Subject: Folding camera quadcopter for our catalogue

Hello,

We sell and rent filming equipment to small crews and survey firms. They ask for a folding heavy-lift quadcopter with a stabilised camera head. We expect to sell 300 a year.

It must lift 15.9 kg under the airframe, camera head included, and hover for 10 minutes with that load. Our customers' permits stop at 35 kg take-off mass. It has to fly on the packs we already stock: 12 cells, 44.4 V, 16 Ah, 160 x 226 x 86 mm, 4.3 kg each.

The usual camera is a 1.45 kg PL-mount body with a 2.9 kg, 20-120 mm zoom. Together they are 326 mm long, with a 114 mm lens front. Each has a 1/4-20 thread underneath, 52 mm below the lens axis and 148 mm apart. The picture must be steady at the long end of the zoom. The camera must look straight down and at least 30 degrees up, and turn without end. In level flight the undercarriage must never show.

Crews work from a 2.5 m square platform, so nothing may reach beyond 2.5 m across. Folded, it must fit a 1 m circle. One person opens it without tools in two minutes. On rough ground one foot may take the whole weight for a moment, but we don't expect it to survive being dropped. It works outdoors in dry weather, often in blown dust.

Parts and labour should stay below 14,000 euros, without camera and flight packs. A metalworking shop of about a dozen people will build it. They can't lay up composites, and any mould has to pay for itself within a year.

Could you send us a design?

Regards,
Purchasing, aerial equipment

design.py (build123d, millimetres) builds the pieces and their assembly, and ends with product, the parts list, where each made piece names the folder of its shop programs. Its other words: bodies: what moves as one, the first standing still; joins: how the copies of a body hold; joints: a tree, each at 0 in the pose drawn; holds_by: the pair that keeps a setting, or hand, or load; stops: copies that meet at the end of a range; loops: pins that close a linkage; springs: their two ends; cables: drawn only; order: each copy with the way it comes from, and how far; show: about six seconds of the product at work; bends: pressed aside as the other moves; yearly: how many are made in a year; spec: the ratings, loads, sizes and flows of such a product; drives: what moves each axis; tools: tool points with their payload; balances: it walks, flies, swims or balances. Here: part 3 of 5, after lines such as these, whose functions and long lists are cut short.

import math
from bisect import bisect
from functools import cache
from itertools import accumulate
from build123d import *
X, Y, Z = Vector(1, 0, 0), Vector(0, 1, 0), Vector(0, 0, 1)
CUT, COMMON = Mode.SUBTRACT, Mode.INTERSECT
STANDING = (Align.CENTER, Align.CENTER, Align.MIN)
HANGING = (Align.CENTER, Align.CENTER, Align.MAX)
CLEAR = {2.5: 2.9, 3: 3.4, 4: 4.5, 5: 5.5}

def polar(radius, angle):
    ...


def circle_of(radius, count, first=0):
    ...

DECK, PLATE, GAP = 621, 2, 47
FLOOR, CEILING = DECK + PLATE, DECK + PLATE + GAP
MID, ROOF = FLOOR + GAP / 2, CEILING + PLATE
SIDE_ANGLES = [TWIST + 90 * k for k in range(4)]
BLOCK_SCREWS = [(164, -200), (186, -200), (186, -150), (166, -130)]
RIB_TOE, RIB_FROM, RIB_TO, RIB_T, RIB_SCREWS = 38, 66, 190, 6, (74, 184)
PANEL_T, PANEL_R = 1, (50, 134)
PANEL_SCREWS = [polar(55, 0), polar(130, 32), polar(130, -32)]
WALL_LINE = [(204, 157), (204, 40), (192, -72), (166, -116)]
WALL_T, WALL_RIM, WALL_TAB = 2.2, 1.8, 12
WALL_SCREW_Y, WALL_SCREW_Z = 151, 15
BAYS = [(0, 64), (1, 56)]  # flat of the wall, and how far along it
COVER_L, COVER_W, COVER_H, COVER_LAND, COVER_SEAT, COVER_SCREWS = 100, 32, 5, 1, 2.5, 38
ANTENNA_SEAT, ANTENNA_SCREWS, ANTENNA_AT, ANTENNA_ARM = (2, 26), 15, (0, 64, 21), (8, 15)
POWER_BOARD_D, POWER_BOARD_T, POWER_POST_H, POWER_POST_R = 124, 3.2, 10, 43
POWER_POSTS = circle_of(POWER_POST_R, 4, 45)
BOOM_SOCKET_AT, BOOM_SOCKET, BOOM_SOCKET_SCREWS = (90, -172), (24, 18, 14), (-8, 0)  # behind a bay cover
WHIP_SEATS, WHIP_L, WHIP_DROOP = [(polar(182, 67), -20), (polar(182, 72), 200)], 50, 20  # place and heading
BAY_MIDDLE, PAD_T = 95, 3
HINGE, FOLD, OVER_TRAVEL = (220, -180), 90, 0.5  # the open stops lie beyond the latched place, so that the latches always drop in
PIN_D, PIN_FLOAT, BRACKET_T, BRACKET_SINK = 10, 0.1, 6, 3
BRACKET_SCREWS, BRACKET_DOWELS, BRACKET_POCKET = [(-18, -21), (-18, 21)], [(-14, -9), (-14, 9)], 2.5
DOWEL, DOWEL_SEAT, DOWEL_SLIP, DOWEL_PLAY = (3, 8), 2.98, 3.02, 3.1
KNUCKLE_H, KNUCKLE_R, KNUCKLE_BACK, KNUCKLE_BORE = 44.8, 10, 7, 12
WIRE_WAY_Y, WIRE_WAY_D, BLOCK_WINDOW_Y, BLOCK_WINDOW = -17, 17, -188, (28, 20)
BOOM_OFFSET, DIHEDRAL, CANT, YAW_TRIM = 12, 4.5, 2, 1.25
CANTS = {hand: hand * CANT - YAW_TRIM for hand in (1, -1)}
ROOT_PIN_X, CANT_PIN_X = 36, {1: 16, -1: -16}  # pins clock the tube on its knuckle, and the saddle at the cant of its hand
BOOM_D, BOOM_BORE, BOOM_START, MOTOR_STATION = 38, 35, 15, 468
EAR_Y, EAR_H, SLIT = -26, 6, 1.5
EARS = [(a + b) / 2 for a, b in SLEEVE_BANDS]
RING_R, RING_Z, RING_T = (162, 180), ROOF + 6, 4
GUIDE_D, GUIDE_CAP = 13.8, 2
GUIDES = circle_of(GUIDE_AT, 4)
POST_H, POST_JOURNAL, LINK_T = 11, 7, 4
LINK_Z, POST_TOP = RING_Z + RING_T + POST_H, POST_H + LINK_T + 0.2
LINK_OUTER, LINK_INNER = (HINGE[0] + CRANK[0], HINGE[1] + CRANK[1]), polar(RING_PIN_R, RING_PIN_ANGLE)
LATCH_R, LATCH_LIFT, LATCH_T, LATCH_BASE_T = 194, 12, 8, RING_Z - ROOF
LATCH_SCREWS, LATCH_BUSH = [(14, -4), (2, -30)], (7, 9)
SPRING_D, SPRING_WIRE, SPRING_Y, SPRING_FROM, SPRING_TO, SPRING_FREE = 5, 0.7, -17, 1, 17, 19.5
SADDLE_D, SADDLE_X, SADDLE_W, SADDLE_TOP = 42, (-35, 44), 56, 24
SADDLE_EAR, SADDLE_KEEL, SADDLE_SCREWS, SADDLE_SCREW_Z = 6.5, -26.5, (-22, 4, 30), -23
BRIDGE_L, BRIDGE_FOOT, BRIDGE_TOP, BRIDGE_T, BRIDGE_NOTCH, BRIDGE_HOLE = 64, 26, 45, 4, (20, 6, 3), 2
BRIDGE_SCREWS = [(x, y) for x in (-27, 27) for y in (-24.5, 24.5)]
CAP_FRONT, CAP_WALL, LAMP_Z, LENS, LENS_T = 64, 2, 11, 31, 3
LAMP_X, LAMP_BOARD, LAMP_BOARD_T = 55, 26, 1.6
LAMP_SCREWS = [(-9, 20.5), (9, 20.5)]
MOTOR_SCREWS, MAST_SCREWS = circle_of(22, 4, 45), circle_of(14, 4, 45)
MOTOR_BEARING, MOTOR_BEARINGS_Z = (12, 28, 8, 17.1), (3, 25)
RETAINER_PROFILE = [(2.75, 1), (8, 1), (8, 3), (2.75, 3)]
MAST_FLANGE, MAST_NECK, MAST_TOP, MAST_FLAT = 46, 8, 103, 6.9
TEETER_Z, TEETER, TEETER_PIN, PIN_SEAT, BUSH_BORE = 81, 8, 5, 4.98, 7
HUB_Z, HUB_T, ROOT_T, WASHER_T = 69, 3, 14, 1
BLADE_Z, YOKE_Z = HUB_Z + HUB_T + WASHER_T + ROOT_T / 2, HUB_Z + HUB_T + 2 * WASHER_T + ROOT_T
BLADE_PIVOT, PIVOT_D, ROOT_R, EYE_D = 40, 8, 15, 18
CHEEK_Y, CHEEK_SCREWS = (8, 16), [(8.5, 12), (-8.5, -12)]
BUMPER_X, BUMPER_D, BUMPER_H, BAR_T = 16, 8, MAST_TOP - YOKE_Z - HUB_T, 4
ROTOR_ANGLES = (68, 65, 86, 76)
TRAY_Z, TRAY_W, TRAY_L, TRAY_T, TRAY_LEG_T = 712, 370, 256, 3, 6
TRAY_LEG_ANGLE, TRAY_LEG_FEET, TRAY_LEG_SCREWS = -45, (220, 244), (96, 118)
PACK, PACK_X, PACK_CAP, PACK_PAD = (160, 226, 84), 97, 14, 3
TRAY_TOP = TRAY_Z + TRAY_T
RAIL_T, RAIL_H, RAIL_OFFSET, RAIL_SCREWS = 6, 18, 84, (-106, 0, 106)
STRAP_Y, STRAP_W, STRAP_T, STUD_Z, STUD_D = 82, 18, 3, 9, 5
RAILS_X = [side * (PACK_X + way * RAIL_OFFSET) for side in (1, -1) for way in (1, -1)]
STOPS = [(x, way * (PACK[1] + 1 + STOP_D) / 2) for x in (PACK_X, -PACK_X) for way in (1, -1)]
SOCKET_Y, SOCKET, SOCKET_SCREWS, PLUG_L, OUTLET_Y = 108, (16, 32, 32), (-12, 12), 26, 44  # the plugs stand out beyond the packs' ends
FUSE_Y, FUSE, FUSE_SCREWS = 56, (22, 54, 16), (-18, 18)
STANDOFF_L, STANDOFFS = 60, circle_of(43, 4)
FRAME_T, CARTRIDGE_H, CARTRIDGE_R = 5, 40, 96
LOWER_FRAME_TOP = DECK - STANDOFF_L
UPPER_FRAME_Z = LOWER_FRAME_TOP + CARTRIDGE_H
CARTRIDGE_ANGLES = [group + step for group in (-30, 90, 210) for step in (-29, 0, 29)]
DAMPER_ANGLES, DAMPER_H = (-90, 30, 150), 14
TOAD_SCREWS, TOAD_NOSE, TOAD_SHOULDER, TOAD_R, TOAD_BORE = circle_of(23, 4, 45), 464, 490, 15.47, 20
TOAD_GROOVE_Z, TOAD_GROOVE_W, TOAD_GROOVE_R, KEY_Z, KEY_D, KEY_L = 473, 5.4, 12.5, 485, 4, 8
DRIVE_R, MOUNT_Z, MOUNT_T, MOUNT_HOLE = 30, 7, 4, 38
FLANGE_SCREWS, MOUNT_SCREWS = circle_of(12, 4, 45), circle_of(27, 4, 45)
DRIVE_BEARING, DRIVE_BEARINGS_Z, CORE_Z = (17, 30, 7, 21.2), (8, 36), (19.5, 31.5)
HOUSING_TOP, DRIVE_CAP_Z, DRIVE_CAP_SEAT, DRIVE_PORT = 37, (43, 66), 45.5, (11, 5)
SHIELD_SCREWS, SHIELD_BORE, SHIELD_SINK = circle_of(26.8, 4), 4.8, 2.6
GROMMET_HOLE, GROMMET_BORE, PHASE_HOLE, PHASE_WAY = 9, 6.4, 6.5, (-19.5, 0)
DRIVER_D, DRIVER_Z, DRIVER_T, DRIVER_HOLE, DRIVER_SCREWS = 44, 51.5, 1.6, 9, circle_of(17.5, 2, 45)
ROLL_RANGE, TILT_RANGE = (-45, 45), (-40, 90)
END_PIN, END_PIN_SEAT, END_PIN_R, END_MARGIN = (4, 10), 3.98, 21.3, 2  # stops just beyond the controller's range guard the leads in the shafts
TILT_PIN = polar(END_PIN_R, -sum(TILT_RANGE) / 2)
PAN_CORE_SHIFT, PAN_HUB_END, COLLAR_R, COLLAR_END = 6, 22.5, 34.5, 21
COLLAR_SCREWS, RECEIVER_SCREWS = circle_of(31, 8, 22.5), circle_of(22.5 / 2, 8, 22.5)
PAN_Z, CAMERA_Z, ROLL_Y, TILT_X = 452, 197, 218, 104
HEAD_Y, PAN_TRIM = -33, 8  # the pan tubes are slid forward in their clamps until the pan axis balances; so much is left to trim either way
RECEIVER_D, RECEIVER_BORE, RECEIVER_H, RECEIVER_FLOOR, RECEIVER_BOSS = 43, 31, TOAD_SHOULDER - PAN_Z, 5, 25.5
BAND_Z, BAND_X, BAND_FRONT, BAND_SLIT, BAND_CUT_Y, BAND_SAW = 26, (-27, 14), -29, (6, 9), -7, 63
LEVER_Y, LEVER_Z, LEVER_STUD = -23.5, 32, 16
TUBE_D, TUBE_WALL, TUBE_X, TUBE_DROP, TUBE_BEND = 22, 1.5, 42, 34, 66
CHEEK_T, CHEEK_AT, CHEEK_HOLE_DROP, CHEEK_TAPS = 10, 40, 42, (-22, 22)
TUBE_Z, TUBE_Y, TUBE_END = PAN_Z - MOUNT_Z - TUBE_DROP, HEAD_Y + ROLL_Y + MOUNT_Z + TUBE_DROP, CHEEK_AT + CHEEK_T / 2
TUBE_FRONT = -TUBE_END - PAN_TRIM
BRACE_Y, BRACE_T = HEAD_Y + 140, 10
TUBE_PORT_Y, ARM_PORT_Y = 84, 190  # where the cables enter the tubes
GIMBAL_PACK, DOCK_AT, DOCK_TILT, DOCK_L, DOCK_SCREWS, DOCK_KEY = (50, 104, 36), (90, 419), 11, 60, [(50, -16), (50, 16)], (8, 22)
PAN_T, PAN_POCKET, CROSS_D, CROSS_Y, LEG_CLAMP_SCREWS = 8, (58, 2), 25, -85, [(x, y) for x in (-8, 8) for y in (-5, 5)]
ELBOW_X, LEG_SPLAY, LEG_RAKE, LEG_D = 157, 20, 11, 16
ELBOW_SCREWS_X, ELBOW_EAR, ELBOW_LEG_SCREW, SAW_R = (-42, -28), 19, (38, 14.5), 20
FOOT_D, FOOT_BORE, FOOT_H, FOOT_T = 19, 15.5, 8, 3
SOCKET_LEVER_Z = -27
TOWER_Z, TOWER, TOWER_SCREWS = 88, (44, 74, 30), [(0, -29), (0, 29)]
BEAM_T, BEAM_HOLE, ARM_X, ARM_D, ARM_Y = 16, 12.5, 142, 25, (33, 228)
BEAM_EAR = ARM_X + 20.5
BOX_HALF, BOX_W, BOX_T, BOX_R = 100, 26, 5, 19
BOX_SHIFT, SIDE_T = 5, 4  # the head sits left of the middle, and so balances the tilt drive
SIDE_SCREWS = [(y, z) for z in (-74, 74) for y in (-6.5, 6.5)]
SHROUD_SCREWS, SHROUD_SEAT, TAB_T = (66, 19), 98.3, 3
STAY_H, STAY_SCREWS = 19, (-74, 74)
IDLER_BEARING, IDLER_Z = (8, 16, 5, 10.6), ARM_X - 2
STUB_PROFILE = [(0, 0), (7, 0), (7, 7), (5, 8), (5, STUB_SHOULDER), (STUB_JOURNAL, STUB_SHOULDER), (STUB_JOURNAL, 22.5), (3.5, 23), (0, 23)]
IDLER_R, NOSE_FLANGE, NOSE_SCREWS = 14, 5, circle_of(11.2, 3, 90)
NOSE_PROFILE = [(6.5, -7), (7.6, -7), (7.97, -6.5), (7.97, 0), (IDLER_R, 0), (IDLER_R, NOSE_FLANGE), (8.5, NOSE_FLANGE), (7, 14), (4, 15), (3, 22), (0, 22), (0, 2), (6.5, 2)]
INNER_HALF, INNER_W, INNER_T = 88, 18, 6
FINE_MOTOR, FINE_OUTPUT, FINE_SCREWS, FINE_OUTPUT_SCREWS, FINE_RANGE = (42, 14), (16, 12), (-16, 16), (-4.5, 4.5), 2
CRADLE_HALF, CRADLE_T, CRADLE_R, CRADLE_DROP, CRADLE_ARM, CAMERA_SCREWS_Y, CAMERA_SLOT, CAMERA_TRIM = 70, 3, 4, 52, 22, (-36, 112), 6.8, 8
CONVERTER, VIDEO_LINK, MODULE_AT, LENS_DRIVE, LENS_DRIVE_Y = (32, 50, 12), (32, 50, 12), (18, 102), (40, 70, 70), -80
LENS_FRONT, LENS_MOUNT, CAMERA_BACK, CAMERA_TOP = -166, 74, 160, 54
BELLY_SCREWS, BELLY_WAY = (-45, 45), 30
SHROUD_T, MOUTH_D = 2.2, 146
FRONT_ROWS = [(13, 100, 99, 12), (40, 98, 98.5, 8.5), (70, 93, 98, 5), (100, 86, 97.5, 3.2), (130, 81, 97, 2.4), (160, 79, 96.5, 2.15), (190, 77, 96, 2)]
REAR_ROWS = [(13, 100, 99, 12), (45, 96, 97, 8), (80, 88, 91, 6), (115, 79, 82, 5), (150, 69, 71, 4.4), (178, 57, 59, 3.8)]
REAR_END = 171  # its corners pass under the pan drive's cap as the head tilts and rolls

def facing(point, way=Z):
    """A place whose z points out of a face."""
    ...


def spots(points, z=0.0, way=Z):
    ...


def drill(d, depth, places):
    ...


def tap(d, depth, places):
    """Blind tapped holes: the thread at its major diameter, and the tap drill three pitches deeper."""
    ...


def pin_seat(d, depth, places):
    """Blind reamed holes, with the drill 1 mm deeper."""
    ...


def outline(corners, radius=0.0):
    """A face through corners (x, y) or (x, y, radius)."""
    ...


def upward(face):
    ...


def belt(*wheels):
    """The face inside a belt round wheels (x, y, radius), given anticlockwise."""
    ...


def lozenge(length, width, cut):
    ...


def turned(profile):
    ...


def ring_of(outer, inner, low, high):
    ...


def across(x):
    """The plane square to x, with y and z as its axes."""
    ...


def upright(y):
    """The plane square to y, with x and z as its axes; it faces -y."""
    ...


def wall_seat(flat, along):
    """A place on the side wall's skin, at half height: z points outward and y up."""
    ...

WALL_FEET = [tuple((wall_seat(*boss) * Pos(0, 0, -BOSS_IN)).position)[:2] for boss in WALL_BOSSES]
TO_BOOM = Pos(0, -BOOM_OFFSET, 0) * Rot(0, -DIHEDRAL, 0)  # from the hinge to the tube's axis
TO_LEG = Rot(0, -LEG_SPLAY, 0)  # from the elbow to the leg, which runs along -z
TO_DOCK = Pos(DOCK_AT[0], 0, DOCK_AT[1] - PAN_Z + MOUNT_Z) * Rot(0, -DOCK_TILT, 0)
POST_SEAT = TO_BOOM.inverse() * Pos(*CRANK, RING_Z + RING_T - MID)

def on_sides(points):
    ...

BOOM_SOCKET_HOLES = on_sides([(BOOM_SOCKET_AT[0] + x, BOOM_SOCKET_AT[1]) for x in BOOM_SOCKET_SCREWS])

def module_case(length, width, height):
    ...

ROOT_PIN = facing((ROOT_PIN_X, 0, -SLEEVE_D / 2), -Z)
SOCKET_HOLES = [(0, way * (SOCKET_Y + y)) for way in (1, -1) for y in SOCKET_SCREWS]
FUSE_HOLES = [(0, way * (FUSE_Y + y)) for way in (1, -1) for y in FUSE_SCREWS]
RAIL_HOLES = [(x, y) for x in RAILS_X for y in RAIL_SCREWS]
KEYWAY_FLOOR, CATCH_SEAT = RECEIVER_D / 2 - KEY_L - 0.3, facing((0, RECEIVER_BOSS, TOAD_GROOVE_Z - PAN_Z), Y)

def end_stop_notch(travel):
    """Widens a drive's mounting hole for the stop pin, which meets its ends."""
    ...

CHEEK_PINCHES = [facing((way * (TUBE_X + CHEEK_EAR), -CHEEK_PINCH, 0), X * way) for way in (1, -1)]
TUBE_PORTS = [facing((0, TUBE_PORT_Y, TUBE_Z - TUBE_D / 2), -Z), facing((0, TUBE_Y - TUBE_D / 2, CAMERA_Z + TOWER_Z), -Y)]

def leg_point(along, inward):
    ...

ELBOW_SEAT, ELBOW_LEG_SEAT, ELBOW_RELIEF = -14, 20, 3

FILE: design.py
# Roll frame

def make_roll_beam():
    with BuildPart() as beam:
        with BuildSketch():
            add(belt((ARM_X, 0, 15.5), (0, 2, 18), (-ARM_X, 0, 15.5), (0, -2, 18)))
            RectangleRounded(2 * BEAM_EAR + 10, 13, 2)
        extrude(amount=BEAM_T)
        with BuildSketch():
            with PolarLocations(0, 2):
                add([outline([(a, -11), (b, -10), (b, 10), (a, 11)], 5) for a, b in ((27, 70), (75, 122))])
        extrude(amount=BEAM_T - 3, mode=CUT)
        with Locations((ARM_X + 16, 0, 0), (-ARM_X - 16, 0, 0)):
            Box(24, 2, BEAM_T, align=STANDING, mode=CUT)
        drill(ARM_D, BEAM_T, spots([(-ARM_X, 0), (ARM_X, 0)], BEAM_T))
        drill(BEAM_HOLE, BEAM_T, spots([(0, 0)], BEAM_T))
        pin_seat(END_PIN_SEAT, END_PIN[1] / 2, spots([(END_PIN_R, 0)], 0, -Z))
        drill(CLEAR[3], BEAM_T, spots(FLANGE_SCREWS, BEAM_T))
        drill(CLEAR[3], 6.5, [facing((x, 6.5, BEAM_T / 2), Y) for x in (-BEAM_EAR, BEAM_EAR)])
        drill(3, 6.5, [facing((x, -6.5, BEAM_T / 2), -Y) for x in (-BEAM_EAR, BEAM_EAR)])
    return beam.part


def make_side_tube():
    with BuildPart() as tube:
        add(ring_of(ARM_D, ARM_D - 3, *ARM_Y))
        drill(GROMMET_HOLE, 4, [facing((ARM_D / 2, 0, ARM_PORT_Y), X)])
    return tube.part


def make_tilt_bracket():
    """x along the tilt axis, from the pan axis."""
    face = TILT_X + MOUNT_Z - MOUNT_T
    with BuildPart() as bracket:
        with BuildSketch(across(face)):
            add(belt((0, 0, DRIVE_R + 1), (ARM_Y[0] + 24, -10.5, 5), (ARM_Y[0] + 24, 10.5, 5)))
            add(end_stop_notch(TILT_RANGE), mode=CUT)
        extrude(amount=MOUNT_T)
        with BuildSketch(upright(ARM_Y[0] + 24)):
            add(outline([(face + 1, -13), (face + MOUNT_T, -13), (face + MOUNT_T, -8, 4.2), (ARM_X - 22, -8, 6), (ARM_X - 10, -15, 10), (ARM_X + 15, -15, 15), (ARM_X + 15, 15, 15), (ARM_X - 10, 15, 10), (ARM_X - 22, 8, 6), (face + MOUNT_T, 8, 4.2), (face + MOUNT_T, 13), (face + 1, 13)]))
        extrude(amount=24)
        drill(ARM_D + 0.1, 24, [facing((ARM_X, ARM_Y[0] + 24, 0), Y)])
        drill(MOUNT_HOLE, MOUNT_T, [facing((face, 0, 0), -X)])
        drill(CLEAR[3], MOUNT_T, [facing((face, y, z), -X) for y, z in MOUNT_SCREWS])
    return bracket.part


def make_idler_block():
    """The tilt axis is z, and the side tube runs along y at z = ARM_X."""
    with BuildPart() as block:
        with BuildSketch(Plane.XY.offset(ARM_X - 10)):
            add(outline([(-IDLER_R, -IDLER_R, IDLER_R), (IDLER_R, -IDLER_R, IDLER_R), (IDLER_R, ARM_Y[0] - 12), (-IDLER_R, ARM_Y[0] - 12)]))
        extrude(amount=20)
        with Locations(facing((0, ARM_Y[0] - 12, ARM_X), Y)):
            Cylinder(ARM_D / 2 + 3.5, 36, align=STANDING)
        drill(ARM_D + 0.1, 24, [facing((0, ARM_Y[0] + 24, ARM_X), Y)])
        drill(IDLER_BEARING[1], ARM_X + 10 - IDLER_Z, spots([(0, 0)], ARM_X + 10))
        drill(13, 20, spots([(0, 0)], ARM_X + 10))
        tap(2.5, 6.5, spots(NOSE_SCREWS, ARM_X + 10))
    return block.part


def make_idler_nose():
    with BuildPart() as nose:
        add(turned(NOSE_PROFILE))
        drill(CLEAR[2.5], NOSE_FLANGE, spots(NOSE_SCREWS, NOSE_FLANGE))
    return nose.part


# Camera head: origin where the gimbal's axes meet

def make_tilt_frame():
    with BuildPart() as frame:
        with BuildSketch(upright(BOX_W / 2)):
            RectangleRounded(2 * BOX_HALF, 2 * BOX_HALF, BOX_R)
            RectangleRounded(2 * (BOX_HALF - BOX_T), 2 * (BOX_HALF - BOX_T), BOX_R - BOX_T, mode=CUT)
        extrude(amount=BOX_W)
        drill(12.5, BOX_T, [facing((BOX_HALF, 0, 0), X)])
        drill(CLEAR[3], BOX_T, [facing((BOX_HALF, y, z), X) for y, z in FLANGE_SCREWS] + [facing((x, 0, -BOX_HALF), -Z) for x in FINE_SCREWS])
        drill(3, BOX_T, [facing((BOX_HALF, y, z), X) for y, z in SIDE_SCREWS] + [facing((-BOX_HALF, 0, z), -X) for z in STAY_SCREWS] + [facing((x, 0, -BOX_HALF), -Z) for x in BELLY_SCREWS])
        drill(CLEAR[3], BOX_T, shroud_screws(0, BOX_HALF))
        drill(FINE_OUTPUT[0] + 1, BOX_T, [facing((0, 0, -BOX_HALF), -Z)])
        drill(PHASE_HOLE, BOX_T, [facing((BELLY_WAY, 0, -BOX_HALF), -Z)])
        drill(6.4, BOX_T, [facing((-BOX_HALF, 0, z), -X) for z in FINE_OUTPUT_SCREWS])  # for the driver
        drill(PIN_SEAT, BOX_T, [facing((0, 0, BOX_HALF))])
    return frame.part


def shroud_screws(way, height=SHROUD_SEAT):
    return [facing((sx * SHROUD_SCREWS[0], way * SHROUD_SCREWS[1], sz * height), Z * sz) for sz in (1, -1) for sx in (1, -1)]


def make_side_plate():
    with BuildPart() as plate:
        with BuildSketch():
            add(belt((3, 0, 19), (*SIDE_SCREWS[3], 6.5), (*SIDE_SCREWS[2], 6.5), (-3, 0, 19), (*SIDE_SCREWS[0], 6.5), (*SIDE_SCREWS[1], 6.5)))
            with GridLocations(13, 92, 2, 2):
                SlotOverall(11, 5, rotation=90, mode=CUT)
        extrude(amount=SIDE_T)
        drill(12.5, SIDE_T, spots([(0, 0)], SIDE_T))
        drill(CLEAR[3], SIDE_T, spots(SIDE_SCREWS + FLANGE_SCREWS + [(-14, -33), (-14, 33)], SIDE_T))
    return plate.part


def make_tilt_spacer():
    with BuildPart() as spacer:
        with BuildSketch():
            add(belt((0, 0, 16), (*TILT_PIN, 5)))
        extrude(amount=BOX_SHIFT)
        drill(12.5, BOX_SHIFT, spots([(0, 0)], BOX_SHIFT))
        drill(END_PIN_SEAT, BOX_SHIFT, spots([TILT_PIN], BOX_SHIFT))
        drill(CLEAR[3], BOX_SHIFT, spots(FLANGE_SCREWS, BOX_SHIFT))
    return spacer.part


def make_tilt_stay():
    """z from the frame's side, y up."""
    with BuildPart() as stay:
        with BuildSketch(across(-8)):
            add(outline([(-82, 0), (82, 0), (82, 4), (66, 4, 4), (10, STAY_H, 4), (-10, STAY_H, 4), (-66, 4, 4), (-82, 4)]))
            add([outline([(way * 13, 4), (way * 56, 4), (way * 13, STAY_H - 4.6)], 2.1) for way in (1, -1)], mode=CUT)
        extrude(amount=16)
        drill(CLEAR[3], 4, spots([(0, y) for y in STAY_SCREWS], 4))
        drill(CLEAR[4], STAY_H, spots([(0, 0)], STAY_H))
        drill(8, STAY_H - 4, spots([(0, 0)], 0, -Z))
    return stay.part


def make_tilt_stub():
    with BuildPart() as stub:
        add(turned(STUB_PROFILE))
        tap(4, 9, spots([(0, 0)], 0, -Z))
    return stub.part


def make_inner_frame():
    """Carries the camera for the two fast inner axes"""
    with BuildPart() as frame:
        with BuildSketch(upright(INNER_W / 2)):
            RectangleRounded(2 * INNER_HALF, 2 * INNER_HALF, 40)
            RectangleRounded(2 * (INNER_HALF - INNER_T), 2 * (INNER_HALF - INNER_T), 40 - INNER_T, mode=CUT)
        extrude(amount=INNER_W)
        drill(CLEAR[3], INNER_T, [facing((x, 0, -INNER_HALF), -Z) for x in FINE_OUTPUT_SCREWS] + [facing((-INNER_HALF, 0, z), -X) for z in FINE_OUTPUT_SCREWS])
        drill(BUSH_BORE, INNER_T, [facing((0, 0, INNER_HALF))])
        drill(PIN_SEAT, INNER_T, [facing((INNER_HALF, 0, 0), X)])
    return frame.part


CRADLE_FLOOR = [(-CRADLE_HALF + CRADLE_R, -CRADLE_ARM), (-24, -CRADLE_ARM, 4), (-14, -54, 6), (14, -54, 6), (24, -CRADLE_ARM, 4), (CRADLE_HALF - CRADLE_R, -CRADLE_ARM), (CRADLE_HALF - CRADLE_R, CRADLE_ARM), (58, CRADLE_ARM, 4), (30, 50, 10), (30, 135, 8), (-30, 135, 8), (-30, 50, 10), (-58, CRADLE_ARM, 4), (-CRADLE_HALF + CRADLE_R, CRADLE_ARM)]


def make_cradle():
    """Carries camera and lens on the inner tilt axis"""
    out, low = CRADLE_HALF + CRADLE_T, -CRADLE_DROP - CRADLE_T
    with BuildPart() as cradle:
        with BuildSketch(upright(CRADLE_ARM)):
            add(outline([(-out, CRADLE_ARM), (-out, low, CRADLE_R + CRADLE_T), (out, low, CRADLE_R + CRADLE_T), (out, CRADLE_ARM), (CRADLE_HALF, CRADLE_ARM), (CRADLE_HALF, -CRADLE_DROP, CRADLE_R), (-CRADLE_HALF, -CRADLE_DROP, CRADLE_R), (-CRADLE_HALF, CRADLE_ARM)]))
        extrude(amount=2 * CRADLE_ARM)
        with BuildSketch(Plane.XY.offset(low)):
            add(outline(CRADLE_FLOOR))
        extrude(amount=CRADLE_T)
        drill(FINE_OUTPUT[0] + 1, CRADLE_T, [facing((-out, 0, 0), -X)])
        drill(CLEAR[3], CRADLE_T, [facing((-out, 0, z), -X) for z in FINE_SCREWS])
        drill(BUSH_BORE, CRADLE_T, [facing((out, 0, 0), X)])
        with BuildSketch(Plane.XY.offset(low)):
            with Locations(*[(0, y) for y in CAMERA_SCREWS_Y]):
                SlotCenterToCenter(2 * CAMERA_TRIM, CAMERA_SLOT, rotation=90)  # 1/4-20 camera screws; camera and lens slide to balance
        extrude(amount=CRADLE_T, mode=CUT)
    return cradle.part


def make_fine_motor():
    with BuildPart() as case:
        Cylinder(FINE_MOTOR[0] / 2, FINE_MOTOR[1], align=HANGING)
        drill(FINE_OUTPUT[0] + 0.1, 10, spots([(0, 0)]))
        drill(3, 6, spots([(x, 0) for x in FINE_SCREWS]))
    return case.part


def make_fine_output():
    with BuildPart() as output:
        add(turned([(0, -10), (FINE_OUTPUT[0] / 2, -10), (FINE_OUTPUT[0] / 2, FINE_OUTPUT[1]), (0, FINE_OUTPUT[1])]))
        drill(3, 7, spots([(x, 0) for x in FINE_OUTPUT_SCREWS], FINE_OUTPUT[1]))
    return output.part


def make_camera():
    """Balances the lens"""
    with BuildPart() as camera:
        with BuildSketch(upright(CAMERA_BACK)):
            add(outline([(-44, -CRADLE_DROP), (44, -CRADLE_DROP), (44, CAMERA_TOP), (-44, CAMERA_TOP)], 10))
        extrude(amount=CAMERA_BACK - LENS_MOUNT)
        drill(54, 8, [facing((0, LENS_MOUNT, 0), -Y)])  # PL mount
        drill(6.35, 8, spots([(0, CAMERA_SCREWS_Y[1])], -CRADLE_DROP, -Z))  # 1/4-20
    return camera.part


def make_zoom_lens():
    """With a 114 mm front, a foot with a 1/4-20 thread, and its servo drive on top."""
    steps = [(0, LENS_FRONT + 4), (52, LENS_FRONT + 4), (53, LENS_FRONT), (57, LENS_FRONT), (57, -120), (54, -118), (54, -85), (56, -85), (56, -75), (50, -73), (50, -40), (46, -36), (46, 10), (40, 16), (40, 45), (34, 50), (34, LENS_MOUNT), (27, LENS_MOUNT), (27, LENS_MOUNT + 8), (0, LENS_MOUNT + 8)]
    with BuildPart() as lens:
        with BuildSketch():
            add(outline(steps))
        revolve(axis=Axis.Y)
        with Locations((0, CAMERA_SCREWS_Y[0], -CRADLE_DROP)):
            Box(24, 22, 12, align=STANDING)
        with Locations((0, LENS_DRIVE_Y, 0)):
            add(module_case(*LENS_DRIVE))
        drill(6.35, 8, spots([(0, CAMERA_SCREWS_Y[0])], -CRADLE_DROP, -Z))
    return lens.part


def squircle(y, half_x, half_z, fullness):
    """A closed curve between an ellipse and a square, through evenly spaced points."""
    fine = [Vector(half_x * math.cos(t) ** (2 / fullness), y, half_z * math.sin(t) ** (2 / fullness)) for t in (k * math.pi / 800 for k in range(400))] + [Vector(0, y, half_z)]
    run = [0, *accumulate((b - a).length for a, b in zip(fine, fine[1:]))]
    marks = [(bisect(run, s := run[-1] * k / 12) - 1, s) for k in range(12)]
    quarter = [fine[i] + (fine[i + 1] - fine[i]) * ((s - run[i]) / (run[i + 1] - run[i])) for i, s in marks]
    half = quarter + [fine[-1]] + [Vector(-p.X, y, p.Z) for p in quarter[:0:-1]]
    return Wire([Edge.make_spline(half + [Vector(-p.X, y, -p.Z) for p in half], periodic=True, parameters=list(range(49)))])


def shroud_body(rows, way, wall=0.0):
    return Solid.make_loft([squircle(way * y, x - wall, z - wall, n) for y, x, z, n in rows])


def shroud_halves(rows, way, nose, openings):
    """A shroud's outside, and the room in it with its openings. nose(inset) is the side view of its closed end."""
    with BuildPart() as skin:
        add(shroud_body(rows, way))
        extrude(across(-110) * nose(0), amount=220, mode=COMMON)
    with BuildPart() as room:
        add(shroud_body(rows, way, SHROUD_T))
        extrude(across(-110) * nose(SHROUD_T), amount=220, mode=COMMON)
        for sx, sz in ((1, 1), (1, -1), (-1, 1), (-1, -1)):  # pads for the tabs
            pad = lambda y, half, z: Wire.make_polygon([(sx * SHROUD_SCREWS[0] + x, way * y, sz * h) for x, h in ((-half, z), (half, z), (half, 110), (-half, 110))])
            add(Solid.make_loft([pad(12, 5.5, BOX_HALF - BOX_T + 0.15), pad(112, 7, BOX_HALF - BOX_T - 0.95)], ruled=True), mode=CUT)
        add(openings)
    return skin.part, room.part


@cache
def front_halves():
    def nose(inset):
        return upward(Face(Wire([Edge.make_three_point_arc((inset - 159, 110), (inset - 177, 0), (inset - 159, -110)), *Wire.make_polygon([(inset - 159, -110), (0, -110), (0, 110), (inset - 159, 110)], close=False).edges()])))

    return shroud_halves(FRONT_ROWS, -1, nose, facing((0, -160, 0), -Y) * Cone(MOUTH_D / 2 + 0.2, MOUTH_D / 2 - 0.2, 20, align=STANDING))


@cache
def rear_halves():
    with BuildPart() as vents:  # for the camera's air
        with BuildSketch(upright(REAR_END + 2)):
            with GridLocations(1, 13, 1, 6):
                SlotOverall(64, 5)
        extrude(amount=6, taper=-2)
    return shroud_halves(REAR_ROWS, 1, lambda inset: outline([(0, -110), (REAR_END - inset, -110), (REAR_END - inset, 110), (0, 110)]), vents.part)


def shroud(skin, room, way):
    with BuildPart() as shell:
        add(skin)
        add(room, mode=CUT)
        with Locations(*shroud_screws(way)):
            add(turned([(0, -6), (CLEAR[3] / 2, -6), (CLEAR[3] / 2, -1.66), (4.36, 1), (0, 1)]), mode=CUT)
    return shell.part


def make_front_shroud():
    return shroud(*front_halves(), -1)


def make_rear_shroud():
    return shroud(*rear_halves(), 1)


def make_shroud_tab():
    """Joins both shrouds to the frame"""
    with BuildPart() as tab:
        with BuildSketch():
            SlotCenterToCenter(2 * SHROUD_SCREWS[1], 10, rotation=90)
        extrude(amount=-TAB_T)
        drill(3, TAB_T, spots([(0, way * SHROUD_SCREWS[1]) for way in (-1, 0, 1)]))
    return tab.part


def belly_body(inset):
    """The belly cover's outside, or with an inset the room in it; its ends are bevelled below."""
    end, low = 72 - inset, inset - 25
    with BuildPart() as body:
        with BuildSketch(Plane.XY.offset(-5)):
            add(outline(lozenge(2 * end - inset / 2, 54 - 2.5 * inset, 12 - inset / 2), 2 - inset / 2))
        extrude(amount=low + 5)
        if not inset:
            chamfer(body.edges().group_by(Axis.Z)[0], 1.5)
        with BuildSketch(upright(30)):
            add(outline([(-end - 7, -5), (-end - 7, -10), (14 - end, low), (end - 14, low), (end + 7, -10), (end + 7, -5)]))
        extrude(amount=60, mode=COMMON)
    return body.part


def make_belly_cover():
    """Covers the inner pan motor."""
    with BuildPart() as cover:
        add(belly_body(0))
        add(belly_body(2), mode=CUT)
        with Locations(*[(x, y, -15) for x in (-16, 16) for y in (-27.5, 27.5)]):
            Box(12, 2, 22, mode=CUT)
        with Locations(*[(x, 0) for x in BELLY_SCREWS]):
            Cylinder(5.5, 24, align=HANGING)
        drill(CLEAR[3], 25, spots([(x, 0) for x in BELLY_SCREWS]))
        drill(6.4, 20, spots([(x, 0) for x in BELLY_SCREWS], -25, -Z))
    return cover.part


# Standard parts

@cache
def screw(standard, d, length):
    across_head, high = {"ISO4762": {2.5: (4.5, 2.5), 3: (5.5, 3), 4: (7, 4), 6.35: (9.5, 4)}, "ISO7380": {2.5: (4.7, 1.3), 3: (5.7, 1.65), 4: (7.6, 2.2), 5: (9.5, 2.75), 6: (10.5, 3.3)}, "TAPPING": {2.2: (4.2, 1.8), 2.9: (5.5, 2.4)}}[standard][d]
    r = across_head / 2
    head = [(r, 0), (r, high * 0.9), (r * 0.9, high)] if standard == "ISO4762" else [(r, 0), (r, high * 0.2), (r * 0.85, high * 0.6), (r * 0.5, high)]
    with BuildPart() as piece:
        add(turned([(0, -length), (d * 0.38, -length), (d / 2, d * 0.12 - length), (d / 2, 0), *head, (0, high)]))
        with BuildSketch(Plane.XY.offset(high)):
            RegularPolygon(d * 0.36, 6)
        extrude(amount=-high * 0.55, mode=CUT)
    return piece.part


def countersunk(d, length):
    with BuildPart() as piece:
        add(turned([(0, -length), (d * 0.4, -length), (d / 2, d * 0.1 - length), (d / 2, -0.62 * d), (1.12 * d, 0), (0, 0)]))
        with BuildSketch():
            RegularPolygon(d * 0.36, 6)
        extrude(amount=-0.4 * d, mode=CUT)
    return piece.part

def hexagon(flats, length, thread, depth):
    with BuildPart() as piece:
        with BuildSketch():
            RegularPolygon(flats / 2, 6, major_radius=False)
        extrude(amount=length)
        drill(thread, depth, [facing((0, 0, length)), facing((0, 0, 0), -Z)])
    return piece.part


def bearing(sizes, ring):
    bore, outside, width, race = sizes
    if ring == "inner":
        return ring_of(race, bore, 0, width)
    return turned([(race / 2 + 0.2, 0), (outside / 2 - 0.3, 0), (outside / 2, 0.3), (outside / 2, width - 0.3), (outside / 2 - 0.3, width), (race / 2 + 0.2, width)])


def flanged_bush(bore, outside, length, flange):
    return turned([(bore / 2 + 0.02, -length), (outside / 2 - 0.3, -length), (outside / 2, 0.5 - length), (outside / 2, 0), (flange / 2, 0), (flange / 2, 1), (bore / 2 + 0.02, 1)])


def grommet(hole, bore, length):
    """A rubber bush, 3 % over its hole"""
    r = hole / 2
    return turned([(bore / 2, -length), (1.03 * r, -length), (1.03 * r, 0), (r + 1, 0), (r + 1, 1), (bore / 2, 1)])


def make_tube_plug():
    r = TUBE_D / 2 - TUBE_WALL + 0.02
    return turned([(0, 0), (r - 1.5, 0), (r - 1.5, -8), (r - 0.5, -8), (r, -7), (r, 0), (TUBE_D / 2, 0), (TUBE_D / 2 - 0.5, 1.5), (0, 1.5)])


def dowel(d, length):
    return turned([(0, 0), (d / 2 - 0.5, 0), (d / 2, 0.5), (d / 2, length - 0.5), (d / 2 - 0.5, length), (0, length)])


def disc(d, low, high):
    return turned([(0, low), (d / 2, low), (d / 2, high), (0, high)])


def make_thumb_screw():
    return turned([(0, -8), (1.6, -8), (2, -7.5), (2, 0), (4, 0), (4, 6), (8, 6), (8, 9.5), (0, 9.5)])


def make_slip_ring_case():
    return turned([(0, 0), (6.2, 0), (6.2, 20), (3.1, 20), (3.1, 14.1), (4.6, 14.1), (4.6, 10), (0, 10)])


def make_slip_ring_rotor():
    return turned([(0, 10), (4.5, 10), (4.5, 14), (3, 14), (3, 26), (0, 26)])


def make_control_board():
    with BuildPart() as board:
        with Locations((0, 0, TOWER[2] - 2)):
            Box(34, 46, 1.6, align=HANGING)
            Box(22, 26, 5, align=HANGING)
    return board.part


# Where each copy stands, and which body carries it

def each(frames, *places):
    return [frame * place for frame in frames for place in places or [Location()]]


def numbered(word, count):
    return [f"{word} {k + 1}" for k in range(count)]


def lying(x):
    """From a flat piece's own axes to the plane square to x, with y up."""
    return across(x).location


FLIP = Rot(180, 0, 0)
SIDES = [Rot(0, 0, angle) for angle in SIDE_ANGLES]
QUARTERS = [Rot(0, 0, 90 * k) for k in range(4)]
HALVES = QUARTERS[::2]
HINGES = each(SIDES, Pos(*HINGE, MID))
BOOMS = each(HINGES, TO_BOOM)
HANDS = (-1, 1, -1, 1)
TIPS = [boom * Rot(CANTS[hand], 0, 0) * Pos(MOTOR_STATION, 0, 0) for boom, hand in zip(BOOMS, HANDS)]
MOTORS = each(TIPS, Pos(0, 0, BRIDGE_TOP))
ROTORS = [motor * Rot(0, 0, angle) for motor, angle in zip(MOTORS, ROTOR_ANGLES)]
BLADES = each(ROTORS, *each(HALVES, Pos(BLADE_PIVOT, 0, BLADE_Z)))
WALLS = each(SIDES, Pos(0, 0, FLOOR))
COVERS = each(WALLS, *[wall_seat(*bay) for bay in BAYS])
ANTENNA = WALLS[0] * wall_seat(*ANTENNA_SEAT)
BRACKETS = each(HINGES, FLIP * Pos(0, 0, GAP / 2), Pos(0, 0, GAP / 2))
LATCHES = each(HALVES, Pos(LATCH_R, 0, ROOF))
BOOM_POSTS, RING_POSTS = each(BOOMS, POST_SEAT), each(SIDES, Pos(*LINK_INNER, RING_Z + RING_T))
LINK_ANGLE = math.degrees(math.atan2(LINK_OUTER[1] - LINK_INNER[1], LINK_OUTER[0] - LINK_INNER[0]))
PACKS = each(HALVES, Pos(PACK_X, 0, TRAY_TOP))
SOCKETS = each(HALVES, Pos(0, SOCKET_Y, TRAY_TOP))
BOOM_SOCKETS = each(WALLS, Pos(*BOOM_SOCKET_AT))
WHIPS = [Pos(*seat, DECK) * Rot(0, 0, way) for seat, way in WHIP_SEATS]
RECEIVER_AT = Pos(0, 0, PAN_Z)
STATIONS = [polar(CARTRIDGE_R, a) for a in [*CARTRIDGE_ANGLES, *DAMPER_ANGLES]]
HEAD, BOX = Pos(0, HEAD_Y, CAMERA_Z), Pos(-BOX_SHIFT, HEAD_Y, CAMERA_Z)
MODULES = [BOX * Pos(way * MODULE_AT[0], MODULE_AT[1], CAMERA_TOP) for way in (1, -1)]
DRIVES = [Pos(0, 0, PAN_Z) * Rot(0, 180, 0), HEAD * Pos(0, ROLL_Y, 0) * Rot(-90, 0, 180), HEAD * Pos(TILT_X, 0, 0) * Rot(0, 90, 0)]
CORES = [DRIVES[0] * Pos(0, 0, PAN_CORE_SHIFT), *DRIVES[1:]]
PAN_PLATE, ROLL_PLATE = Pos(0, 0, PAN_Z - MOUNT_Z), HEAD * upright(ROLL_Y + MOUNT_Z).location
CHEEKS = [PAN_PLATE * upright(y).location for y in (-CHEEK_AT, CHEEK_AT)] + [HEAD * Pos(0, ROLL_Y + MOUNT_Z, z) * Rot(0, 0, 180) for z in (CHEEK_AT, -CHEEK_AT)]
DOCKS = each([PAN_PLATE], *HALVES)
CROSS = Pos(0, CROSS_Y, TUBE_Z)
ELBOWS = each([CROSS * Rot(-LEG_RAKE, 0, 0)], *each(HALVES, Pos(ELBOW_X, 0, 0)))
LEGS = each(ELBOWS, TO_LEG)
LEG_SOCKET = Pos(0, HEAD_Y + ROLL_Y + MOUNT_Z + CHEEK_HOLE_DROP, CAMERA_Z - TUBE_END)
FOOT_LEAN = math.acos(math.cos(math.radians(LEG_SPLAY)) * math.cos(math.radians(LEG_RAKE)))
LEG_END = (TUBE_Z - (FOOT_D / 2 - 2) * math.sin(FOOT_LEAN)) / math.cos(FOOT_LEAN) - FOOT_T
LEG_TOP, REAR_LEG_L = ELBOW_LEG_SEAT - 8, LEG_SOCKET.position.Z - 5 - FOOT_T
BEAM = HEAD * upright(ROLL_Y).location
LEFT = BOX * lying(0) * Rot(0, 180, 0)  # z along the tilt axis to the left, y up
IDLER = HEAD * Rot(0, -90, 0)
FINE = [BOX * Pos(0, 0, -BOX_HALF), BOX * Pos(-CRADLE_HALF, 0, 0) * Rot(0, -90, 0)]
TOWER_SEAT = HEAD * Pos(0, ROLL_Y + MOUNT_Z, TOWER_Z) * Rot(90, 0, 0) * Rot(0, 180, 0)
PLATE_SCREWS = on_sides(BLOCK_SCREWS) + [p for r in RIB_SCREWS for p in circle_of(r, 4, 45)]

COPIES = {}


def mount(bodies, table):
    """Shares out each piece's places evenly among the bodies."""
    for piece, places in table.items():
        COPIES.setdefault(piece, []).extend((bodies[k * len(bodies) // len(places)], place) for k, place in enumerate(places))


mount(numbered("boom", 4), {
    "Knuckle": HINGES, "Hinge bush": each(HINGES, FLIP * Pos(0, 0, KNUCKLE_H / 2), Pos(0, 0, KNUCKLE_H / 2)), "Boom grommet": each(BOOMS, facing((BOOM_START + 1, WIRE_WAY_Y + BOOM_OFFSET, 0), X)), "Boom": BOOMS, "Root sleeve": BOOMS,
    "Root pin": each(BOOMS, ROOT_PIN * Pos(0, 0, -DOWEL[1])), "Cant pin": [tip * Pos(CANT_PIN_X[hand], 0, SADDLE_TOP - DOWEL[1]) for tip, hand in zip(TIPS, HANDS)],
    "Saddle screw": each(TIPS, *[facing((x, -SADDLE_EAR, SADDLE_SCREW_Z), -Y) for x in SADDLE_SCREWS]),
    "Pinch screw": each(BOOMS, *spots([(x, EAR_Y) for x in EARS], -EAR_H, -Z)),
    "Link post": BOOM_POSTS, "Pivot washer": each(BOOM_POSTS, Pos(0, 0, POST_TOP)), "Crank screw": each(BOOM_POSTS, Pos(0, 0, POST_TOP + 0.8)),
    "Saddle": TIPS, "Speed controller": TIPS, "Bridge": TIPS, "Bridge screw": each(TIPS, *spots(BRIDGE_SCREWS, SADDLE_TOP - 4, -Z)),
    "Tip cap": TIPS, "Lamp board": each(TIPS, Pos(0, 0, LAMP_Z) * lying(LAMP_X)), "Lamp lens": each(TIPS, Pos(0, 0, LAMP_Z) * lying(CAP_FRONT - 2)),
    "Lamp screw": each(TIPS, *[facing((LAMP_X + LAMP_BOARD_T, y, z), X) for y, z in LAMP_SCREWS]),
    "Motor base": MOTORS, "Stator": MOTORS, "Motor screw": each(MOTORS, *spots(MOTOR_SCREWS, -BRIDGE_T, -Z)),
    "Motor bearing outer": each(MOTORS, *[Pos(0, 0, z) for z in MOTOR_BEARINGS_Z])})
mount(numbered("rotor", 4), {
    "Motor bearing inner": each(MOTORS, *[Pos(0, 0, z) for z in MOTOR_BEARINGS_Z]), "Bell": ROTORS, "Magnet ring": ROTORS, "Motor shaft": ROTORS, "Bearing sleeve": ROTORS, "Retainer": ROTORS,
    "Retainer screw": each(ROTORS, facing((0, 0, RETAINER_PROFILE[0][1]), -Z)), "Mast": ROTORS, "Mast screw": each(ROTORS, *spots(MAST_SCREWS, MAST_FLANGE)),
    "Teeter pin": each(ROTORS, facing((0, -CHEEK_Y[1], TEETER_Z), Y)), "Bumper bar": each(ROTORS, Pos(0, 0, MAST_TOP)),
    "Bumper": each(ROTORS, *spots(circle_of(BUMPER_X, 2), MAST_TOP)), "Bar screw": each(ROTORS, Pos(0, 0, MAST_TOP + BAR_T))})
mount(numbered("hub", 4), {
    "Yoke": ROTORS, "Hub plate": each(ROTORS, Pos(0, 0, HUB_Z)), "Pivot bush": each(ROTORS, *each(HALVES, facing((0, CHEEK_Y[0] + 0.2, TEETER_Z), -Y))),
    "Blade bush": BLADES, "Blade washer": each(BLADES, Pos(0, 0, ROOT_T / 2), Pos(0, 0, -ROOT_T / 2 - WASHER_T)),
    "Blade pin": each(ROTORS, *spots(circle_of(BLADE_PIVOT, 2), YOKE_Z + HUB_T)), "Bolt washer": each(ROTORS, *spots(circle_of(BLADE_PIVOT, 2), HUB_Z, -Z)),
    "Blade bolt": each(ROTORS, *spots(circle_of(BLADE_PIVOT, 2), HUB_Z - 1, -Z)), "Hub screw": each(ROTORS, *spots(CHEEK_SCREWS, HUB_Z, -Z))})
for k, place in enumerate(BLADES):
    mount([f"blade {k + 1}"], {"Left blade" if HANDS[k // 2] > 0 else "Right blade": [place]})
mount(["ring"], {
    "Fold ring": [Pos(0, 0, RING_Z)], "Link post": RING_POSTS, "Pivot washer": each(RING_POSTS, Pos(0, 0, POST_TOP)), "Ring screw": each(RING_POSTS, Pos(0, 0, POST_TOP + 0.8))})
mount(numbered("link", 4), {"Link": each(RING_POSTS, Pos(0, 0, POST_H) * Rot(0, 0, LINK_ANGLE))})
mount(numbered("latch", 2), {"Latch": each(LATCHES, Pos(0, 0, LATCH_BASE_T)), "Latch bush": each(LATCHES, Pos(0, 0, LATCH_BASE_T))})
mount(["frame"], {
    "Lower plate": [Pos(0, 0, DECK)], "Upper plate": [Pos(0, 0, CEILING)], "Corner block": WALLS, "Side wall": WALLS, "Rib": each(QUARTERS, Rot(0, 0, 45) * Pos(0, 0, FLOOR)),
    "Lower plate screw": spots(PLATE_SCREWS, DECK, -Z), "Upper plate screw": spots(PLATE_SCREWS, ROOF),
    "Bay panel": each(QUARTERS, Pos(0, 0, FLOOR)) + each(QUARTERS, Pos(0, 0, CEILING) * FLIP), "Bay wall": each(QUARTERS, Pos(0, 0, FLOOR)), "Belly cap": [Pos(0, 0, DECK)], "Lead boot": [Pos(0, 0, ROOF)],
    "Panel screw": each(QUARTERS, *spots(PANEL_SCREWS, DECK, -Z)) + each(QUARTERS, *spots(PANEL_SCREWS, ROOF)),
    "Panel nut": each(QUARTERS, *spots(PANEL_SCREWS, FLOOR + PANEL_T)) + each(QUARTERS, *spots(PANEL_SCREWS, CEILING - PANEL_T, -Z)),
    "Wall screw": each(SIDES, *[facing((WALL_LINE[0][0], WALL_SCREW_Y, MID + z), X) for z in (-WALL_SCREW_Z, WALL_SCREW_Z)]),
    "Rim screw": spots(on_sides(WALL_FEET), DECK, -Z) + spots(on_sides(WALL_FEET), ROOF),
    "Boom socket": BOOM_SOCKETS, "Boom plug": BOOM_SOCKETS, "Socket screw": spots(BOOM_SOCKET_HOLES, DECK, -Z), "Whip": WHIPS, "Whip nut": each(WHIPS, Pos(0, 0, PLATE)),
    "Bay cover": COVERS[:6], "Port cover": [COVERS[6]], "Blank cover": [COVERS[7]],
    "Cover screw": [cover * Pos(x, 0, 2 if k == 7 else COVER_SEAT) for k, cover in enumerate(COVERS) for x in (-COVER_SCREWS, COVER_SCREWS)],
    "Antenna screw": each([ANTENNA], *spots(circle_of(ANTENNA_SCREWS, 2), COVER_SEAT)), "Antenna nut": each([ANTENNA], *spots(circle_of(ANTENNA_SCREWS, 2), -WALL_T * Plane(wall_seat(*ANTENNA_SEAT)).z_dir.X, -Z)),
    "Antenna bracket": [ANTENNA], "Antenna": [ANTENNA * facing(ANTENNA_AT, Y)],
    "Hinge bracket": BRACKETS, "Bracket dowel": each(BRACKETS, *spots(BRACKET_DOWELS, BRACKET_T - BRACKET_POCKET - DOWEL[1])), "Bracket screw": each(BRACKETS, *spots(BRACKET_SCREWS, BRACKET_T - BRACKET_SINK)),
    "Hinge pin": each(HINGES, Pos(0, 0, GAP / 2 + BRACKET_T)), "Pin washer": each(BRACKETS[::2], Pos(0, 0, BRACKET_T + PIN_FLOAT)), "Pin screw": each(BRACKETS[::2], Pos(0, 0, BRACKET_T + PIN_FLOAT + 1.6)),
    "Power board": [Pos(0, 0, FLOOR + POWER_POST_H)], "Board screw": spots(POWER_POSTS, DECK, -Z) + spots(POWER_POSTS, FLOOR + POWER_POST_H + POWER_BOARD_T),
    "Controller pad": [Pos(0, -BAY_MIDDLE, FLOOR + PANEL_T)], "Flight controller": [Pos(0, -BAY_MIDDLE, FLOOR + PANEL_T + PAD_T)],
    "Data link": [Pos(0, BAY_MIDDLE, FLOOR + PANEL_T)], "Radio receiver": [Pos(-BAY_MIDDLE, 0, FLOOR + PANEL_T) * Rot(0, 0, 90)],
    "Guide pad": spots(GUIDES, ROOF), "Ring guide": spots(GUIDES, RING_Z), "Guide screw": spots(GUIDES, RING_Z + RING_T + GUIDE_CAP), "Guide nut": spots(GUIDES, CEILING, -Z),
    "Latch base": LATCHES, "Latch spring": each(LATCHES, facing((SPRING_FROM, SPRING_Y, LATCH_BASE_T + LATCH_T / 2), X)),
    "Pivot washer": each(LATCHES, Pos(0, 0, LATCH_BASE_T + LATCH_T + 0.2)), "Latch screw": each(LATCHES, Pos(0, 0, LATCH_BASE_T + LATCH_T + 1)),
    "Deck screw": each(LATCHES, *spots(LATCH_SCREWS, -PLATE, -Z)) + spots(on_sides([polar(r, TRAY_LEG_ANGLE) for r in TRAY_LEG_FEET]), CEILING, -Z),
    "Tray leg": each(SIDES, Rot(0, 0, TRAY_LEG_ANGLE) * Pos(0, 0, ROOF)), "Tray": [Pos(0, 0, TRAY_Z)], "Tray screw": spots(on_sides([polar(r, TRAY_LEG_ANGLE) for r in TRAY_LEG_SCREWS]), TRAY_TOP),
    "Tray rail": [Pos(x, 0, TRAY_TOP) for x in RAILS_X], "Pack stop": spots(STOPS, TRAY_TOP), "Rail screw": spots(RAIL_HOLES + SOCKET_HOLES, TRAY_Z, -Z), "Stop screw": spots(STOPS, TRAY_Z, -Z),
    "Main fuse": each(HALVES, Pos(0, FUSE_Y, TRAY_Z) * FLIP), "Fuse screw": spots(FUSE_HOLES, TRAY_TOP),
    "Pack pad": each(PACKS, *[Pos(5, way * (PACK[1] / 2 - 6), 0) for way in (1, -1)]), "Flight pack": each(PACKS, Pos(0, 0, PACK_PAD)), "Strap": each(PACKS, Pos(0, -STRAP_Y, 0), Pos(0, STRAP_Y, 0)),
    "Strap stud": each(PACKS, *[facing((way * (RAIL_OFFSET + RAIL_T / 2 + STRAP_T), y, STUD_Z), X * way) for way in (1, -1) for y in (-STRAP_Y, STRAP_Y)]),
    "Pack socket": SOCKETS, "Pack plug": SOCKETS,
    "Standoff": spots(STANDOFFS, LOWER_FRAME_TOP), "Standoff screw": spots(STANDOFFS, FLOOR) + spots(STANDOFFS, LOWER_FRAME_TOP - FRAME_T, -Z),
    "Lower frame": [Pos(0, 0, LOWER_FRAME_TOP - FRAME_T)], "Upper frame": [Pos(0, 0, UPPER_FRAME_Z)],
    "Cartridge": [Rot(0, 0, a) * Pos(CARTRIDGE_R, 0, LOWER_FRAME_TOP) for a in CARTRIDGE_ANGLES], "Damper": spots(STATIONS[9:], LOWER_FRAME_TOP), "Damper post": spots(STATIONS[9:], LOWER_FRAME_TOP + DAMPER_H),
    "Cartridge screw": spots(STATIONS, LOWER_FRAME_TOP - FRAME_T, -Z) + spots(STATIONS, UPPER_FRAME_Z + FRAME_T),
    "Lead grommet": [Pos(0, 0, UPPER_FRAME_Z + FRAME_T)], "Toad": [Location()], "Toad screw": spots(TOAD_SCREWS, UPPER_FRAME_Z + FRAME_T),
    "Receiver": [RECEIVER_AT], "Receiver screw": spots(RECEIVER_SCREWS, PAN_Z + RECEIVER_FLOOR), "Clamp lever": [RECEIVER_AT * Plane((BAND_X[1] - LEVER_STUD, LEVER_Y, LEVER_Z), x_dir=-Z, z_dir=X).location],
    "Key pin": [facing((KEY_L - RECEIVER_D / 2, 0, KEY_Z), -X)], "Catch body": [RECEIVER_AT * CATCH_SEAT], "Gimbal socket": [RECEIVER_AT], "Gimbal plug": [RECEIVER_AT], "Slip ring case": DRIVES[:1],
    "Pan shaft": DRIVES[:1], "Pan bearing inner": [DRIVES[0] * Pos(0, 0, MOUNT_Z)]})
mount(["catch"], {"Catch pin": [RECEIVER_AT * CATCH_SEAT]})
mount(["frame", "roll", "tilt"], {"Drive rotor": CORES, "Encoder magnet": DRIVES})
mount(["roll", "tilt"], {"Drive shaft": DRIVES[1:], "Shim": DRIVES[1:], "Circlip": DRIVES[1:], "Drive bearing inner": each(DRIVES[1:], *[Pos(0, 0, z) for z in DRIVE_BEARINGS_Z])})
mount(["pan", "pan", "roll"], {
    "Drive stator": CORES, "Drive cap": DRIVES, "Driver board": each(DRIVES, Pos(0, 0, DRIVER_Z + DRIVER_T) * Rot(0, 0, 90) * FLIP), "Driver screw": each(DRIVES, *spots(DRIVER_SCREWS, DRIVER_Z, -Z))})
mount(["pan", "roll"], {
    "Drive housing": DRIVES[1:], "End shield": DRIVES[1:], "Long grommet": each(DRIVES[1:], Pos(*PHASE_WAY, DRIVE_CAP_Z[0])), "Drive bearing outer": each(DRIVES[1:], *[Pos(0, 0, z) for z in DRIVE_BEARINGS_Z]),
    "Shield screw": each(DRIVES[1:], *spots(SHIELD_SCREWS, DRIVE_CAP_Z[0] - SHIELD_SINK)), "Cap screw": each(DRIVES[1:], *spots(MOUNT_SCREWS, DRIVE_CAP_SEAT)), "Mount screw": each(DRIVES[1:], *spots(MOUNT_SCREWS, MOUNT_Z - MOUNT_T, -Z))})
mount(["pan"], {
    "Pan housing": DRIVES[:1], "Pan bearing outer": [DRIVES[0] * Pos(0, 0, MOUNT_Z)], "Collar screw": each(DRIVES[:1], *spots(COLLAR_SCREWS, MOUNT_Z - MOUNT_T, -Z)), "Pan cap screw": each(DRIVES[:1], *spots(MOUNT_SCREWS, DRIVE_CAP_SEAT)),
    "Slip ring rotor": DRIVES[:1], "Pan plate": [PAN_PLATE], "Roll plate": [ROLL_PLATE], "Tube cheek": CHEEKS, "Pan tube": [Pos(x, 0, 0) for x in (-TUBE_X, TUBE_X)], "Tube brace": [Pos(0, 0, TUBE_Z) * upright(BRACE_Y).location],
    "Cheek screw": [cheek * facing((x, MOUNT_T, 0), Y) for cheek in CHEEKS[2:] for x in CHEEK_TAPS],
    "Pan plate screw": [cheek * facing((x, PAN_T, 0), Y) for cheek in CHEEKS[:2] for x in CHEEK_TAPS] + each([CROSS], *spots(LEG_CLAMP_SCREWS, TUBE_DROP + PAN_T)),
    "Tube plug": each([Pos(x, 0, 0) for x in (-TUBE_X, TUBE_X)], facing((0, TUBE_FRONT, TUBE_Z), -Y), facing((0, TUBE_Y, CAMERA_Z - TUBE_END), -Z)), "Grommet": each([Pos(x, 0, 0) for x in (-TUBE_X, TUBE_X)], *TUBE_PORTS),
    "Lead grommet": [CHEEKS[2] * Pos(0, -CHEEK_HOLE_DROP, CHEEK_T / 2)], "Cheek pinch screw": each(CHEEKS, *CHEEK_PINCHES), "Dock pin": each(DOCKS, TO_DOCK * Pos(*DOCK_KEY, -3)),
    "Pack dock": DOCKS, "Dock screw": each(DOCKS, *spots(DOCK_SCREWS, PAN_T)), "Gimbal pack": each(DOCKS, TO_DOCK), "Gimbal pack screw": each(DOCKS, TO_DOCK * facing((0, 0, -3), -Z)),
    "Leg clamp": [CROSS], "Cross tube": [CROSS * lying(0)], "Elbow": ELBOWS,
    "Elbow screw": each(ELBOWS, *[facing((x, -5.5, z), -Y) for x, z in [*((x, -ELBOW_EAR) for x in ELBOW_SCREWS_X), leg_point(*ELBOW_LEG_SCREW)]]),
    "Front leg": LEGS, "Leg socket": [LEG_SOCKET], "Rear leg": [Pos(0, LEG_SOCKET.position.Y, FOOT_T)], "Foot": each(LEGS, Pos(0, 0, -LEG_END)) + [Pos(0, LEG_SOCKET.position.Y, FOOT_T)],
    "Clamp lever": [LEG_SOCKET * Plane((LEG_D / 2, 0, SOCKET_LEVER_Z), x_dir=Z, z_dir=X).location],
    "Control case": [TOWER_SEAT], "Control board": [TOWER_SEAT], "Case screw": each([TOWER_SEAT], *spots(TOWER_SCREWS, -MOUNT_T, -Z))})

mount(["roll"], {
    "Roll beam": [BEAM], "Stop pin": [BEAM * facing((END_PIN_R, 0, END_PIN[1] / 2), -Z)], "Beam screw": each([BEAM], *spots(FLANGE_SCREWS, BEAM_T)), "Beam clamp screw": each([BEAM], *[facing((x, 6.5, BEAM_T / 2), Y) for x in (-BEAM_EAR, BEAM_EAR)]),
    "Shaft grommet": [BEAM * Pos(0, 0, BEAM_T)], "Grommet": [HEAD * facing((ARM_X - ARM_D / 2, ARM_PORT_Y, 0), -X)],
    "Side tube": [HEAD * Plane((way * ARM_X, 0, 0), x_dir=X * -way, z_dir=Y).location for way in (-1, 1)], "Tilt bracket": [HEAD], "Idler block": [IDLER], "Idler bearing outer": [IDLER * Pos(0, 0, IDLER_Z)], "Idler nose": [IDLER * Pos(0, 0, ARM_X + 10)],
    "Nose screw": each([IDLER], *spots(NOSE_SCREWS, ARM_X + 10 + NOSE_FLANGE))})
mount(["tilt"], {
    "Tilt frame": [BOX], "Side plate": [BOX * lying(BOX_HALF)], "Tilt spacer": [BOX * lying(BOX_HALF + SIDE_T)], "Stop pin": [BOX * lying(BOX_HALF + SIDE_T) * Pos(*TILT_PIN)],
    "Tilt stay": [LEFT * Pos(0, 0, BOX_HALF)], "Tilt stub": [LEFT * Pos(0, 0, BOX_HALF + STAY_H)], "Stub screw": [LEFT * facing((0, 0, BOX_HALF + STAY_H - 4), -Z)],
    "Idler bearing inner": [IDLER * Pos(0, 0, IDLER_Z)], "Tilt screw": [BOX * facing((BOX_HALF - BOX_T, y, z), -X) for y, z in FLANGE_SCREWS],
    "Side screw": [BOX * facing((BOX_HALF + SIDE_T, y, z), X) for y, z in SIDE_SCREWS] + [BOX * facing((-BOX_HALF - 4, 0, z), -X) for z in STAY_SCREWS],
    "Front shroud": [BOX], "Rear shroud": [BOX], "Shroud screw": each([BOX], *shroud_screws(-1), *shroud_screws(1)),
    "Shroud tab": each([BOX], *shroud_screws(0, BOX_HALF - BOX_T)), "Tab screw": each([BOX], *shroud_screws(0, BOX_HALF)),
    "Shaft grommet": [BOX * facing((BOX_HALF - BOX_T, 0, 0), -X)], "Long grommet": [BOX * Pos(BELLY_WAY, 0, BOX_T - BOX_HALF)],
    "Belly cover": FINE[:1], "Belly screw": each(FINE[:1], *spots([(x, 0) for x in BELLY_SCREWS], -5, -Z)),
    "Fine motor": FINE[:1], "Fine pan screw": each(FINE[:1], *spots([(x, 0) for x in FINE_SCREWS], BOX_T)), "Inner pin": [BOX * Pos(0, 0, BOX_HALF - 20)]})
mount(["inner"], {
    "Inner frame": [BOX], "Fine output": FINE, "Output screw": each(FINE, *spots([(x, 0) for x in FINE_OUTPUT_SCREWS], FINE_OUTPUT[1] + INNER_T)),
    "Pivot bush": [BOX * Pos(0, 0, INNER_HALF)], "Inner pin": [BOX * lying(INNER_HALF - 20)]})
mount(["camera"], {
    "Cradle": [BOX], "Camera": [BOX], "Zoom lens": [BOX], "Camera screw": each([BOX], *spots([(0, y) for y in CAMERA_SCREWS_Y], -CRADLE_DROP - CRADLE_T, -Z)),
    "Fine motor": FINE[1:], "Fine tilt screw": each(FINE[1:], *spots([(x, 0) for x in FINE_SCREWS], CRADLE_T)), "Pivot bush": [BOX * lying(CRADLE_HALF + CRADLE_T)],
    "Converter": MODULES[:1], "Video link": MODULES[1:], "Inertial sensor": [BOX * Pos(0, 50, -CRADLE_DROP - CRADLE_T) * FLIP]})

# Screws in metal go in with medium thread locker; the nuts have nylon inserts.
SCREWS = {
    ("ISO7380", 3, 8): ["Lower plate screw", "Upper plate screw", "Wall screw", "Deck screw", "Tray screw", "Rail screw", "Side screw", "Fine tilt screw", "Tab screw", "Panel screw", "Fuse screw", "Socket screw"],
    ("ISO7380", 3, 10): ["Mount screw", "Collar screw", "Hub screw", "Stop screw", "Antenna screw", "Fine pan screw", "Output screw"], ("ISO7380", 3, 12): ["Dock screw"],
    ("ISO7380", 3, 6): ["Board screw"], ("ISO7380", 3, 20): ["Tilt screw"], ("ISO7380", 2.5, 20): ["Lamp screw"],
    ("ISO7380", 4, 8): ["Latch screw"], ("ISO7380", 4, 12): ["Motor screw", "Cheek screw"], ("ISO7380", 4, 16): ["Pan plate screw"], ("ISO7380", 4, 20): ["Guide screw", "Ring screw"], ("ISO7380", 4, 25): ["Crank screw"],
    ("ISO7380", 5, 10): ["Retainer screw"], ("ISO7380", 6, 10): ["Pin screw"],
    ("ISO4762", 2.5, 10): ["Shield screw", "Nose screw"], ("ISO4762", 3, 8): ["Pan cap screw"], ("ISO4762", 3, 10): ["Cartridge screw", "Mast screw", "Elbow screw", "Belly screw"], ("ISO4762", 3, 12): ["Saddle screw", "Pinch screw", "Bridge screw", "Beam clamp screw"], ("ISO4762", 3, 14): ["Cap screw", "Cheek pinch screw"], ("ISO4762", 3, 20): ["Beam screw"],
    ("ISO4762", 4, 8): ["Blade bolt"], ("ISO4762", 4, 10): ["Bracket screw", "Bar screw"], ("ISO4762", 4, 12): ["Stub screw", "Toad screw"], ("ISO4762", 4, 14): ["Standoff screw"], ("ISO4762", 4, 16): ["Receiver screw"],
    ("TAPPING", 2.9, 9.5): ["Cover screw", "Rim screw"], ("TAPPING", 2.9, 13): ["Case screw"], ("TAPPING", 2.2, 6.5): ["Driver screw"]}
SCREW_SIZE = {name: size for size, users in SCREWS.items() for name in users}


def copies(piece, shape=None):
    shape = shape or screw(*SCREW_SIZE[piece])
    return [place * shape for _, place in COPIES[piece]]


def names(piece, share=0, of=1):
    """The names of a piece's copies, or of one of their equal shares."""
    count = len(COPIES[piece]) // of
    return [f"{piece}-{share * count + k + 1}" for k in range(count)]


def place_of(copy):
    piece, _, number = copy.rpartition("-")
    return COPIES[piece][int(number) - 1][1]
